**Background**

Vans of one diesel family need a new particulate filter once the old one is full of ash. Garages want a replacement unit that goes under the floor, between catalyst and silencer, using the van's own clamps, rubber mounts and sensors. We expect to sell about 3,000 a year as a middle-priced part: cost matters, but so do returns.

**Goals**

- Filter volume of at least 4 litres; total mass of at most 10 kg.
- Soot is burned off in place, at up to 650 °C.
- The filter element stays put under 50 g vibration peaks along the pipe plus 0.6 bar across it, with a margin of 1.5.
- The housing holds 0.6 bar without yielding and doesn't leak at 0.3 bar.
- The mounting survives 5 g road shocks on the whole unit.
- The pipes are at least 50 mm clear inside.

**Constraints**

- Inlet and outlet in line, 624 mm from mouth to outlet.
- Inlet: cupped mouth, 71 mm outside, for a clamp and a ball-shaped sealing ring of 34.8 mm radius, centred 7.5 mm ahead of the mouth.
- Outlet: 60 mm outside, with 40 mm free for a clamp. The next pipe carries this end.
- Two rubber mounts take 18 mm pins pointing forward, 193 mm apart and 118 mm below the pipe axis. The mounts reach from 35 mm ahead of the mouth to 25 mm behind it.
- Sensors: M12 x 1.5 union nuts with 60° cones. A temperature probe and a pressure line arrive from below, ahead of the element; a second pressure line arrives behind it, from the left seen along the flow.
- A heat-shield clip needs an M5 stud pointing down, 14 mm behind the mouth, its seat 93 mm below the axis. It pulls down with up to 200 N.
- Room: 90 mm around the axis for the housing, 125 mm to each side for the mounting.
- Road water, salt and stones.

**Design reasoning**

**Dividing up 624 mm**

The van fixes both ends, the mounts and the sensor threads. I am free in what lies between. The front pipe needs room for the clamp, the sensors and the hanger, so I leave 92 mm of it clear ahead of the first cone. At the back, 78 mm of pipe stays clear. The two cones show 52 and 66 mm, which leaves 336 mm for a cylindrical shell.

The element is a bought silicon carbide wall-flow core, 146 mm across and 295 mm long: 4.9 litres and 4.0 kg. It is cemented from 4 x 4 bars, since one large block would crack more easily as the soot burns. Four litres would satisfy the brief, but extra volume holds more ash.

A fatter core would fit the 90 mm room, up to about 163 mm across. At 4 litres it would be only 192 mm long. The gas would push on a larger face while the gripped side area shrank, and the holding margin would fall to about 1.2. At 295 mm long it would add some 1.4 kg and take the unit over the 10 kg limit. The slimmer core wins.

**Holding ceramic in hot steel**

The worst axial load is 4.0 kg x 490 m/s² = 1,960 N, plus 0.06 MPa x 16,740 mm² = 1,000 N of gas drag: about 2,965 N. Clamping the core only by its ends would put all of this on the rim and leave gas a way round the outside. I wrap the core in a non-expanding ceramic fibre mat instead. It grips by friction, closes the gap, and springs after the steel, which grows more per degree than the ceramic.

The shell's bore is 155 mm, so the gap is 4.5 mm. A 1,900 g/m² mat then sits at 0.42 g/cm³; this fibre is mounted at 0.35 to 0.50. With 0.4 mm of scatter in the gap and 8% in the mat's weight, it runs from 0.36 to 0.50, so there is no room for looser parts. The mat is 283 mm long. At an estimated 38 kPa of shear it holds 0.038 x π x 146 x 283 = 4,930 N, a margin of 1.66.

A retaining ring at each end locates the core and backs up the mat. Each is a split hoop of 15 x 9 x 1.5 mm angle. A bought gasket of ceramic fibre in steel mesh lies between ring and core, squeezed from 7.5 to 5.5 mm, so the ring never touches the core. Its leg covers the mat's edge. If the mat let go completely, the core's rim would carry 2,965 N over 2,000 mm², or 1.5 MPa.

**A gas-tight housing without large dies**

Two pressed half-shells would need large dies and two long side seams. At 3,000 a year I prefer a rolled shell and two spun cones. All are 1.5 mm titanium-stabilised ferritic stainless, 430Ti (1.4510), because the welds are not annealed. The shell is laser-cut, rolled and butt-welded underneath. Gas pressure gives 0.06 x 77.5 / 1.5 = 3 MPa of hoop stress. The mat, at an estimated 0.45 MPa, adds about 23 MPa.

Each cone has a collar over its pipe, straight for about 7 mm with 0.4 mm of play, which keeps the weld off the bend. Its skirt laps the shell by 8 mm and opens at 4 degrees: about 0.3 mm of play at the shell's end and 1.4 mm at the rim. That leads the shell in. The inlet cone is steep, at 55 degrees, to save length. Gas will not follow such a wall closely, so the core's own resistance must help to spread it. The outlet has length to spare and gets a 42 degree cone. The price is a second spinning mandrel.

The pipes are 60 x 1.5 mm welded tube. The inlet mouth is cupped in a die, a stretch of about 19%. The sheet gives at least 23% before it breaks, but tube forming and the seam use up some of that, so a flaring trial must come before the die. Three sensor bosses are turned from stainless bar and welded into 9 mm ports. They have no hexagon, so their welds take the tightening torque.

**Carrying it by the inlet pipe**

At the 10 kg limit, 5 g is 490 N. The next pipe takes part of it, but I put all of it on the two pins: 245 N each. The mounts reach 35 mm ahead of the mouth, so the load can sit well forward of any bracket on the pipe.

A flat bracket is the simple choice. With its middle 51 mm behind the mouth, each leg sees 245 N x 86 mm = 21 N m. A leg 32 mm wide in 4 mm plate has a section modulus of 85 mm³ and would reach about 250 MPa, above the yield of S235. In 6 mm plate it would hold, at 110 MPa, but weigh more than a channel and bend further fore and aft. I therefore press a yoke from 2.5 mm DC01 as an arched channel: a 32 mm band with flanges turned inward. It drops over the pipe and is welded at each side, and the two inlet bosses stand between its legs. It needs a press tool, a real expense at this volume.

The legs also want to spread. At their narrowest section, near the pipe, 245 N x 53 mm = 13 N m on about 80 mm³ would give 160 MPa, too much for soft drawing steel. A 4 mm cross plate ties them at the rear edge and turns this moment into a pull of about 220 N.

The pins are 18 x 2.5 mm tube in S235. With the load at the mount's front edge, 70 mm from the yoke, they see 245 x 70 / 417 = 41 MPa. The inlet pipe, at the cone's collar, sees 490 x 127 / 3,930 = 16 MPa.

The cross plate has a tab bent forward from its lower edge. A 2 mm channel, the tongue, is welded under the tab and carries the stud, a bought M5 x 16 stainless hexagon bolt with its head welded on top. The clip's 200 N acts 55 mm ahead of the plate's middle. If the tab took it alone, it would see 200 x 55 / 91 = 121 MPa.

**Order of work**

The rear ring goes into the shell and is spot-welded before any ceramic is near. The wrapped core, with its gaskets, is rammed in from the front through a funnel to a depth stop. The front ring is pressed flush and spot-welded at the shell's mouth. Bosses are welded to pipes, pipes to cones, and cones to the shell. The collars have no stop, so a fixture sets the 624 mm. The yoke follows with its pins, then the cross plate with tongue and stud. Last come the leak test and one coat of heat-resistant aluminium paint, with the threads masked.

**Verdicts**

- Volume: met, 4.9 litres.
- Mass: met. The pieces sum to 8.6 kg; I allow 9 kg with weld metal and paint.
- Burning off at 650 °C: to be tested.
- Element held: 1.66 by calculation at the nominal gap, against 1.5, but the mat's shear figure is an estimate. At 0.36 g/cm³ the grip drops at least in step with the density, to about 1.4: missed. Each shell must be sized to its own core and mat, then the loosest fit tested by a hot push-out.
- 0.6 bar: met cold. The shell sees 26 MPa, and even a flat end in place of a cone would see 0.75 x 0.06 x (79 / 1.5)² = 125 MPa, against a yield of about 230. Hot strength is to be tested.
- No leak at 0.3 bar: to be tested on every unit.
- 5 g on the mounting: to be tested. The pins pass cold, at 41 MPa against a yield of 235, but they also twist the yoke's open channel, which my sums don't settle. That must be worked out, cross plate included, before the press tool is ordered.
- Clear bore: met, 57 mm, less 0.5 mm at a boss.
- Length and mouth: met, 624 mm and 71 mm, with the ball seat as asked.
- Outlet: met, 60 mm outside, free for 54 mm behind the boss.
- Pins: met, 193 mm apart and 118 mm down. They are a full 18 mm from 37 mm ahead of the mouth to the yoke, 35 mm behind it.
- Sensors: met, three M12 x 1.5 ports on the sides asked for.
- Stud: met in place, with 121 MPa in the tab under 200 N, where S235 yields at 235. The yoke carries this load too, so it belongs in the yoke's test.
- Room: met, 81 mm around the housing and 110 mm to each side for the hanger.
- Water, salt and stones: to be tested. The housing is stainless, but the hanger is mild steel and depends on its paint. If chipped paint fails in salt spray, the hanger must become stainless too.
- Cost: not costed. The unit is welded shut, so a worn core means changing the whole unit.

design.py (build123d, millimetres) builds the pieces and their assembly, and ends with product, the parts list, where each made piece names the folder of its shop programs. Its other words: bodies: what moves as one, the first standing still; joins: how the copies of a body hold; order: each copy with the way it comes from, and how far; stands: false if it is held, hung or bolted down; mounted: what a wall, door or bench holds; hosted: borne by the machine named in part_of; part_of: the larger machine; in_place: wound, tied or threaded where it sits; carries: the load of its use; yearly: how many are made in a year; spec: the ratings, loads, sizes and flows of such a product.

FILE: design.py
"""Inline diesel particulate filter for a van, with a welded hanger. The gas runs toward +y from the flared mouth at y = 0."""
from math import cos, degrees, hypot, radians, sin, sqrt, tan

from build123d import *

# Housing
WALL = 1.5
LENGTH = 624                                    # mouth to outlet
PIPE_D = 60                                     # the outlet takes a 60 mm exhaust pipe clamp
FLARE_D, FLARE_ANGLE, FLARE_R = 71, 12, 10      # ball seat of the front pipe's sealing ring: mouth, slope there, blend
SHELL_D, SHELL_Y, SHELL_L = 158, 144, 336
SEAM_GAP = 0.2                                  # butt seam underneath, fused without filler and planished flush
SLIP = 0.4                                      # play across the fits that are pushed together and welded
NECK_L, NECK_R = 10, 5                          # each cone's collar guides its pipe and keeps the weld off the bend; under the bead
INLET_CONE = (60, 55, 20)                       # length, half angle, shoulder radius
OUTLET_CONE = (74, 42, 6)
SKIRT_LAP, SKIRT_PLAY, SKIRT_ANGLE = 8, 1.4, 4  # the skirts open toward their rims, and lead the shell's ends in

# Filter
CORE_D, CORE_L = 146, 295                       # 4.9 litres
SEGMENTS, SEGMENT_PITCH, CORE_SKIN = 4, 36, 2   # cemented square bars, ground round
CELLS, CELL_PITCH, CELL = 6, 5.6, 4.6
MAT_WEIGHT = 1900                               # g/m2: 0.42 g/cm3 in the 4.5 gap, for a fibre that is mounted at 0.35 to 0.50
MAT_T = 5                                       # about 12 as bought; drawn squeezed, 0.5 into the core
GASKET_T, GASKET_LEG = 7.5, 6                   # squeezed to 5.5 on the core's rim; its leg covers the mat's edge
RING_L, RING_LIP, RING_SPLIT = 15, 9, 10        # the ring springs out against the shell, its split astride the seam

# Sensor bosses: M12 x 1.5 union with a 60 degree cone seat; temperature and pressure ahead of the core, pressure behind it
BOSS_D, BOSS_PITCH, BOSS_L, BOSS_THREAD_L, BOSS_CHAMFER = 12, 1.5, 14, 9, 1
BOSS_BORE, BOSS_SEAT_D, BOSS_SEAT_ANGLE = 6, 8, 60
PORT_D, SPIGOT_D, SPIGOT_L = 9, 8.7, 2
BOSS_ANGLE = 38                                 # each side of straight down
REAR_BOSS_AT, REAR_BOSS_ANGLE = 28, -90         # along the outlet pipe, on the far side

# Hanger; heights and drops are measured from the pipe's axis
YOKE_T, YOKE_BEND_R = 2.5, 2.5
YOKE_Y, YOKE_W, LEG_ANGLE = 35, 32, 28
CROWN_R, CROWN_TOP, CROWN_HOLE = 40, 44, 8
GAP_TOP, GAP_ANGLE, SADDLE_ANGLE = 34, 28, 86   # the flanges clear the pipe on top, and are welded to it at each side
THROAT_X, KNEE_X, KNEE_DROP, TOE_X = 38, 62, 77, 85     # the flanges' inner edge
PIN_D, PIN_WALL, PIN_L, PIN_Y, PIN_DROP = 18, 2.5, 117, -46, 118
PIN_TIP_D, PIN_TAPER_L, PIN_GAP = 15.5, 9, 0.5
PLATE_T, PLATE_TOP, PLATE_H = 4, 38.5, 40
PLATE_INSET = 9                                 # land for the welds on the legs' rear flanges
TAB_W, TAB_L = 34, 26
TONGUE_T, TONGUE_W, TONGUE_H, TONGUE_Y, TONGUE_SLOPE_L, TONGUE_CORNER_R = 2, 42, 14, 3, 19, 12
TONGUE_L = 74
STUD_D, STUD_L, STUD_AF, STUD_HEAD = 5, 16, 8, 3.5      # ISO 4017 M5 x 16; its nut belongs to the van
STUD_HOLE, STUD_AT = 5.5, 11

SHELL_BORE = SHELL_D - 2 * WALL
CORE_INSET = (SHELL_L - CORE_L) / 2
RING_BORE = SHELL_BORE - 2 * RING_LIP
MAT_L = CORE_L - 2 * GASKET_LEG
CORE_Y = SHELL_Y + CORE_INSET
INLET_CONE_Y = SHELL_Y + SKIRT_LAP - INLET_CONE[0]
OUTLET_CONE_Y = SHELL_Y + SHELL_L - SKIRT_LAP + OUTLET_CONE[0]
INLET_L = INLET_CONE_Y + NECK_L
OUTLET_Y = OUTLET_CONE_Y - NECK_L
OUTLET_L = LENGTH - OUTLET_Y
BOSS_Y = YOKE_Y + YOKE_W / 2
PLATE_Y = YOKE_Y + YOKE_W
TAB_DROP = PLATE_H + SLIP + TONGUE_H - TONGUE_T
AXIS_Z = PIN_DROP + PIN_D / 2


def leg_x(inset, drop):
    """Half the width, at this drop, between lines that run so far inside the legs' outer faces."""
    return (CROWN_R - inset) / cos(radians(LEG_ANGLE)) + (drop + CROWN_TOP - CROWN_R) * tan(radians(LEG_ANGLE))


PIN_X = leg_x(YOKE_T + PIN_GAP + PIN_D / 2, PIN_DROP)


def tube(d, bore, length):
    with BuildPart() as part:
        with BuildSketch():
            Circle(d / 2)
            Circle(bore / 2, mode=Mode.SUBTRACT)
        extrude(amount=length)
    return part.part


def cone_line(length, angle, shoulder_r):
    """A cone's inner face, from the collar's edge to the rim: collar, blend, slope, shoulder and skirt."""
    neck, rim = (PIPE_D + SLIP) / 2, (SHELL_D + SKIRT_PLAY) / 2
    slope, lean = tan(radians(angle)), tan(radians(SKIRT_ANGLE))
    skirt = (neck + (length - NECK_L) * slope - rim) / (slope - lean)
    with BuildLine() as line:
        FilletPolyline((neck, 0), (neck, NECK_L), (rim - skirt * lean, length - skirt), (rim, length), radius=(NECK_R + WALL, shoulder_r - WALL))
    return line.line


def cone(sizes):
    inside = cone_line(*sizes)
    with BuildPart() as part:
        with BuildSketch(Plane.XZ):
            with BuildLine():
                add(inside)
                offset(amount=WALL, side=Side.RIGHT)
            make_face()
        revolve(axis=Axis.Z)
    return part.part


def make_inlet_cone():
    return cone(INLET_CONE)


def make_outlet_cone():
    return cone(OUTLET_CONE)


def make_shell():
    with BuildPart() as shell:
        add(tube(SHELL_D, SHELL_BORE, SHELL_L))
        with Locations((0, SHELL_D / 2, 0)):
            Box(SEAM_GAP, 4 * WALL, SHELL_L, align=(Align.CENTER, Align.CENTER, Align.MIN), mode=Mode.SUBTRACT)
    return shell.part


def port(at, angle):
    """On a pipe's skin, looking outward, at this angle from straight down."""
    way = Vector(sin(radians(angle)), cos(radians(angle)), 0)
    return Plane(way * PIPE_D / 2 + (0, 0, at), x_dir=(0, 0, 1), z_dir=way)


INLET_PORTS = [port(BOSS_Y, BOSS_ANGLE), port(BOSS_Y, -BOSS_ANGLE)]
OUTLET_PORT = port(REAR_BOSS_AT, REAR_BOSS_ANGLE)


def bell(inset=0):
    """The solid inside the inlet pipe's outer face, or inside a face inset from it. The mouth is at z = 0."""
    r, ball = PIPE_D / 2 - inset, FLARE_D / 2 / cos(radians(FLARE_ANGLE)) - inset
    centre = -FLARE_D / 2 * tan(radians(FLARE_ANGLE))
    mouth, waist = (sqrt(ball ** 2 - centre ** 2), 0), (r, centre + sqrt(ball ** 2 - r ** 2))
    with BuildPart() as body:
        with BuildSketch(Plane.XZ) as profile:
            with BuildLine():
                Polyline(waist, (r, INLET_L), (0, INLET_L), (0, 0), mouth)
                RadiusArc(mouth, waist, -ball)
            make_face()
            fillet(profile.vertices().sort_by_distance(waist)[0], FLARE_R + inset)
        revolve(axis=Axis.Z)
    return body.part


def make_inlet_pipe():
    with BuildPart() as pipe:
        add(bell())
        add(bell(WALL), mode=Mode.SUBTRACT)
        with Locations(*INLET_PORTS):
            Hole(PORT_D / 2, 2 * WALL)
    return pipe.part


def make_outlet_pipe():
    with BuildPart() as pipe:
        add(tube(PIPE_D, PIPE_D - 2 * WALL, OUTLET_L))
        with Locations(OUTLET_PORT):
            Hole(PORT_D / 2, 2 * WALL)
    return pipe.part


def make_boss():
    """The shoulder is at z = 0; the spigot below it stands in the pipe's port."""
    with BuildPart() as boss:
        with BuildSketch():
            Circle(BOSS_D / 2)
        extrude(amount=BOSS_L)
        chamfer(boss.edges().sort_by(Axis.Z)[-1], BOSS_CHAMFER)
        with BuildSketch():
            Circle(SPIGOT_D / 2)
        extrude(amount=-SPIGOT_L)
        with Locations((0, 0, BOSS_L)):
            CounterSinkHole(BOSS_BORE / 2, BOSS_SEAT_D / 2, counter_sink_angle=BOSS_SEAT_ANGLE)
    return boss.part


def make_ring():
    """A split hoop of light angle. The flange's edge, at z = 0, is flush with the shell's end; the lip bears on the gasket."""
    outer, bore = SHELL_BORE / 2, RING_BORE / 2
    split = degrees(RING_SPLIT / outer)
    with BuildPart() as ring:
        with BuildSketch(Plane.YZ.rotated((0, 0, split / 2))):
            Polygon((outer - WALL, 0), (outer, 0), (outer, RING_L), (bore, RING_L), (bore, RING_L - WALL), (outer - WALL, RING_L - WALL), align=None)
        revolve(axis=Axis.Z, revolution_arc=360 - split)
    return ring.part


def make_gasket():
    """An L ring round the core's rim, at its free thickness. Its back, at z = 0, lies on the retaining ring."""
    with BuildPart() as gasket:
        add(tube(SHELL_BORE, RING_BORE, GASKET_T))
        add(tube(SHELL_BORE, CORE_D, CORE_INSET - RING_L + GASKET_LEG))
    return gasket.part


def make_mat():
    # a strip that closes on itself with a tongue and groove, drawn as a whole sleeve
    return tube(SHELL_BORE, SHELL_BORE - 2 * MAT_T, MAT_L)


def make_core():
    cells = [(segment * cell).position for segment in GridLocations(SEGMENT_PITCH, SEGMENT_PITCH, SEGMENTS, SEGMENTS)
             for cell in GridLocations(CELL_PITCH, CELL_PITCH, CELLS, CELLS)]
    with BuildPart() as core:
        with BuildSketch():
            Circle(CORE_D / 2)
            with Locations([c for c in cells if hypot(abs(c.X) + CELL / 2, abs(c.Y) + CELL / 2) < CORE_D / 2 - CORE_SKIN]):
                Rectangle(CELL, CELL, mode=Mode.SUBTRACT)
        extrude(amount=CORE_L)
    return core.part


def arch(inset=0, drop=PIN_DROP):
    """The solid inside the yoke's outer faces, or inside faces inset from them, about the pipe's axis."""
    foot = leg_x(inset, drop)
    with BuildPart() as body:
        with BuildSketch(Plane.XZ) as outline:
            Polygon((-foot, -drop), (foot, -drop), (0, foot / tan(radians(LEG_ANGLE)) - drop), align=None)
            fillet(outline.vertices().sort_by(Axis.Y)[-1], CROWN_R - inset)
        extrude(amount=YOKE_W / 2 - inset, both=True)
        rims = body.edges().filter_by(Plane.XZ).filter_by_position(Axis.Z, 1 - drop, CROWN_TOP)
        fillet(rims, YOKE_BEND_R + YOKE_T - inset)
    return body.part


def throat():
    """What is cut through both of the yoke's flanges: the pipe's saddle, the gap over it, the inner edges and the pins' seats."""
    saddle_r = (PIPE_D + SLIP) / 2
    upper, lower = (Vector(0, saddle_r).rotate(Axis.Z, -angle) for angle in (GAP_ANGLE, SADDLE_ANGLE))
    with BuildPart() as cut:
        with BuildSketch(Plane.XZ):
            with BuildLine():
                TangentArc((0, GAP_TOP), upper, tangent=(1, 0))
                RadiusArc(upper, lower, saddle_r)
                Polyline(lower, (THROAT_X, 0), (KNEE_X, -KNEE_DROP), (TOE_X, -PIN_DROP), (0, -PIN_DROP))
                mirror(about=Plane.YZ)
            make_face()
            with Locations((PIN_X, -PIN_DROP), (-PIN_X, -PIN_DROP)):
                Circle((PIN_D + SLIP) / 2)
        extrude(amount=YOKE_W, both=True)
    return cut.part


def make_yoke():
    """A channel, open inward, arched over the pipe."""
    with BuildPart() as yoke:
        add(arch())
        add(arch(YOKE_T), mode=Mode.SUBTRACT)
        add(throat(), mode=Mode.SUBTRACT)
        with Locations((0, 0, CROWN_TOP)):
            Hole(CROWN_HOLE / 2, 2 * YOKE_T)
    return yoke.part


def make_pin():
    """The tip is at z = 0, rounded in to enter a rubber mount."""
    bore, outside = PIN_D / 2 - PIN_WALL, PIN_D / 2
    with BuildPart() as pin:
        with BuildSketch(Plane.XZ):
            with BuildLine():
                Polyline((PIN_TIP_D / 2, 0), (bore, 0), (bore, PIN_L), (outside, PIN_L), (outside, PIN_TAPER_L))
                TangentArc((outside, PIN_TAPER_L), (PIN_TIP_D / 2, 0), tangent=(0, -1))
            make_face()
        revolve(axis=Axis.Z)
    return pin.part


def plate_outline():
    """The cross plate's corners, from the middle of its top edge; its ends follow the legs."""
    top, bottom = (leg_x(PLATE_INSET, PLATE_TOP + drop) for drop in (0, PLATE_H))
    return [(-bottom, -PLATE_H), (bottom, -PLATE_H), (top, 0), (-top, 0)]


def make_cross_plate():
    """The front face is at y = 0; the tab is bent forward."""
    with BuildPart() as plate:
        with BuildSketch(Plane.XZ):
            Polygon(*plate_outline(), align=None)
        extrude(amount=-PLATE_T)
        with BuildSketch(Plane.YZ):
            with BuildLine():
                low = PLATE_T / 2 - TAB_DROP
                FilletPolyline((PLATE_T / 2, -PLATE_H), (PLATE_T / 2, low), (-TAB_L, low), radius=1.5 * PLATE_T)
            trace(line_width=PLATE_T)
        extrude(amount=TAB_W / 2, both=True)
    return plate.part


def make_tongue():
    """The underside is at z = 0, the front edge at y = 0."""
    with BuildPart() as tongue:
        with BuildSketch(Plane.XZ):
            with BuildLine():
                half = (TONGUE_W - TONGUE_T) / 2
                FilletPolyline((-half, TONGUE_H), (-half, TONGUE_T / 2), (half, TONGUE_T / 2), (half, TONGUE_H), radius=1.5 * TONGUE_T)
            trace(line_width=TONGUE_T)
        extrude(amount=-TONGUE_L)
        with BuildSketch(Plane.YZ):
            Polygon((0, 2 * TONGUE_T), (TONGUE_SLOPE_L, TONGUE_H), (0, TONGUE_H), align=None)
        extrude(amount=TONGUE_W, both=True, mode=Mode.SUBTRACT)
        fillet(tongue.edges().filter_by(Axis.X).group_by(Axis.Z)[-1].group_by(Axis.Y)[0], TONGUE_CORNER_R)
        with Locations((0, STUD_AT, 0)):
            Hole(STUD_HOLE / 2)
    return tongue.part


def make_stud():
    with BuildPart() as stud:
        with BuildSketch():
            RegularPolygon(STUD_AF / 2, 6, major_radius=False)
        extrude(amount=STUD_HEAD)
        with BuildSketch():
            Circle(STUD_D / 2)
        extrude(amount=-STUD_L)
        chamfer(stud.edges().sort_by(Axis.Z)[0], STUD_D / 10)
    return stud.part


def on_axis(y):
    """A round piece's z lies along the gas flow, and its y points down."""
    return Location((0, y, AXIS_Z), (-90, 0, 0))


def outward(place):
    """The way that a port looks, in the product."""
    return [place.z_dir.X, 0, -place.z_dir.Y]


def both_ends(inset):
    """So far inside each end of the shell, looking inward."""
    return [on_axis(SHELL_Y + inset), on_axis(SHELL_Y + SHELL_L - inset) * Rot(0, 180, 0)]


if __name__ == "__main__":
    boss, ring, gasket, pin = make_boss(), make_ring(), make_gasket(), make_pin()
    tongue_at = Pos(0, TONGUE_Y, AXIS_Z - PLATE_TOP - TAB_DROP - TONGUE_T)
    assembly = Compound(children=[
        on_axis(SHELL_Y) * make_shell(),  # Shell-1
        on_axis(INLET_CONE_Y) * make_inlet_cone(),  # Inlet cone-1
        on_axis(OUTLET_CONE_Y) * Rot(180, 0, 0) * make_outlet_cone(),  # Outlet cone-1
        on_axis(0) * make_inlet_pipe(),  # Inlet pipe-1
        on_axis(OUTLET_Y) * make_outlet_pipe(),  # Outlet pipe-1
        *[on_axis(0) * place.location * boss for place in INLET_PORTS],  # Sensor boss
        on_axis(OUTLET_Y) * OUTLET_PORT.location * boss,  # Sensor boss-3
        *[place * ring for place in both_ends(0)],  # Retaining ring
        *[place * gasket for place in both_ends(RING_L)],  # Edge gasket
        on_axis(CORE_Y + GASKET_LEG) * make_mat(),  # Support mat-1
        on_axis(CORE_Y) * make_core(),  # Filter core-1
        Pos(0, BOSS_Y, AXIS_Z) * make_yoke(),  # Yoke-1
        *[Pos(x, 0, -PIN_DROP) * on_axis(PIN_Y) * pin for x in (PIN_X, -PIN_X)],  # Hanger pin
        Pos(0, PLATE_Y, AXIS_Z - PLATE_TOP) * make_cross_plate(),  # Cross plate-1
        tongue_at * make_tongue(),  # Tongue-1
        tongue_at * Pos(0, STUD_AT, TONGUE_T) * make_stud(),  # Stud-1
    ])

STAINLESS = "stainless steel 430"
GRADE = "430Ti, 1.4510"             # ordered titanium-stabilised (439), as the welds are not annealed
PAINT = "#b1b4c2 paint"
product = {
    "name": "Diesel particulate filter with welded hanger",
    "yearly": 3000,
    "part_of": "diesel van's exhaust system",
    "stands": False,
    "mounted": ["Hanger pin-1", "Hanger pin-2", "Outlet pipe-1"],
    "pieces": {
        "Shell": {"folder": "shell", "material": STAINLESS, "finish": PAINT},
        "Inlet cone": {"folder": "inlet_cone", "material": STAINLESS, "finish": PAINT},
        "Outlet cone": {"folder": "outlet_cone", "material": STAINLESS, "finish": PAINT},
        "Inlet pipe": {"folder": "inlet_pipe", "material": STAINLESS, "finish": PAINT},
        "Outlet pipe": {"folder": "outlet_pipe", "material": STAINLESS, "finish": PAINT},
        "Sensor boss": {"folder": "sensor_boss", "material": STAINLESS, "finish": PAINT},
        "Retaining ring": {"folder": "retaining_ring", "material": STAINLESS, "finish": "stainless steel"},
        "Yoke": {"folder": "yoke", "material": "steel DC01", "finish": PAINT},
        "Hanger pin": {"folder": "hanger_pin", "material": "mild steel S235", "finish": PAINT},
        "Cross plate": {"folder": "cross_plate", "material": "mild steel S235", "finish": PAINT},
        "Tongue": {"folder": "tongue", "material": "mild steel S235", "finish": PAINT},
        "Stud": {"bought": "ISO4017 M5x16", "material": "stainless steel 304", "finish": PAINT, "hosted": True},   # A2; painted with the weldment, its thread masked
        "Filter core": {"bought": "silicon carbide wall-flow filter core 146 x 295, 200 cpsi", "material": "silicon carbide ceramic", "finish": "dark grey ceramic", "grams": 4000},
        "Support mat": {"bought": f"non-expanding ceramic fibre support mat {MAT_WEIGHT} g/m2, die-cut", "material": "ceramic fibre felt", "finish": "#e4dcc8 felt", "grams": 255},
        "Edge gasket": {"bought": "filter edge gasket, L ring for a 146 core, ceramic fibre in knitted stainless mesh", "material": "ceramic fibre felt", "finish": "#8c8c88 felt", "grams": 35},
    },
    "bodies": {"filter": []},
    "joins": [  # MIG welds, with 309L wire on stainless; those of the housing run all round and are gas-tight. The beads are not drawn
        ["Inlet cone-1", "Shell-1", "weld"], ["Outlet cone-1", "Shell-1", "weld"],
        ["Inlet pipe-1", "Inlet cone-1", "weld"], ["Outlet pipe-1", "Outlet cone-1", "weld"],
        ["Sensor boss-1", "Inlet pipe-1", "weld"], ["Sensor boss-2", "Inlet pipe-1", "weld"], ["Sensor boss-3", "Outlet pipe-1", "weld"],
        ["Retaining ring-1", "Shell-1", "weld"], ["Retaining ring-2", "Shell-1", "weld"],   # 12 spot welds each, at the shell's mouth: no arc near the core
        ["Support mat-1", "Shell-1", "press"], ["Filter core-1", "Support mat-1", "press"],   # friction of the squeezed mat
        ["Yoke-1", "Inlet pipe-1", "weld"], ["Hanger pin-1", "Yoke-1", "weld"], ["Hanger pin-2", "Yoke-1", "weld"],
        ["Cross plate-1", "Yoke-1", "weld"], ["Tongue-1", "Cross plate-1", "weld"], ["Stud-1", "Tongue-1", "weld"],   # the tongue at the tab and at both flanges
    ],
    "carries": [{"on": ["Shell-1"], "newtons": 420}],   # a road shock of 5 g
    "spec": {
        "size": [220, 680, 200], "grams": 9000,
        "hot": {"Filter core-1": 650},   # while the soot burns off
        "mates": [[f"Sensor boss-{n}", f"M{BOSS_D}x{BOSS_PITCH}"] for n in (1, 2, 3)],
        "loads": [{"in": "Shell-1", "bar": 0.6}, {"on": "Tongue-1", "newtons": 200, "way": [0, 0, -1]}],
        "flows": [{"of": "exhaust gas", "bar": 0.6, "in": [0, 15, AXIS_Z], "out": [0, LENGTH - 15, AXIS_Z]}],
    },
    "order": [
        {"put": ["Shell-1"]},
        {"put": ["Retaining ring-2"], "from": [0, 1, 0], "travel": 40},
        {"group": "wrapped core", "steps": [
            {"put": ["Filter core-1"]},
            {"put": ["Support mat-1"], "in_place": "wound"},
            {"put": ["Edge gasket-1"], "from": [0, -1, 0], "travel": 20},
            {"put": ["Edge gasket-2"], "from": [0, 1, 0], "travel": 20}]},
        {"put": ["@wrapped core"], "from": [0, -1, 0], "travel": SHELL_L},   # rammed through a funnel to a depth stop, which squeezes the rear gasket
        {"put": ["Retaining ring-1"], "from": [0, -1, 0], "travel": 40},   # pressed flush, which squeezes the front gasket
        {"group": "outlet", "steps": [
            {"put": ["Outlet pipe-1"]},
            {"put": ["Sensor boss-3"], "from": outward(OUTLET_PORT), "travel": 20},
            {"put": ["Outlet cone-1"], "from": [0, -1, 0], "travel": 30}]},
        {"put": ["@outlet"], "from": [0, 1, 0], "travel": 40},
        {"group": "inlet", "steps": [
            {"put": ["Inlet pipe-1"]},
            *[{"put": [f"Sensor boss-{n}"], "from": outward(place), "travel": 20} for n, place in enumerate(INLET_PORTS, 1)],
            {"put": ["Inlet cone-1"], "from": [0, 1, 0], "travel": 30}]},
        {"put": ["@inlet"], "from": [0, -1, 0], "travel": 40},
        {"group": "hanger", "steps": [{"put": ["Yoke-1"]}, {"put": ["Hanger pin-1", "Hanger pin-2"], "from": [0, 0, -1], "travel": 30}]},
        {"put": ["@hanger"], "from": [0, 0, 1], "travel": 180},
        {"group": "brace", "steps": [
            {"put": ["Tongue-1"]},
            {"put": ["Stud-1"], "from": [0, 0, 1], "travel": 30},
            {"put": ["Cross plate-1"], "from": [0, 0, 1], "travel": 30}]},
        {"put": ["@brace"], "from": [0, 0, -1], "travel": 100},
    ],
}
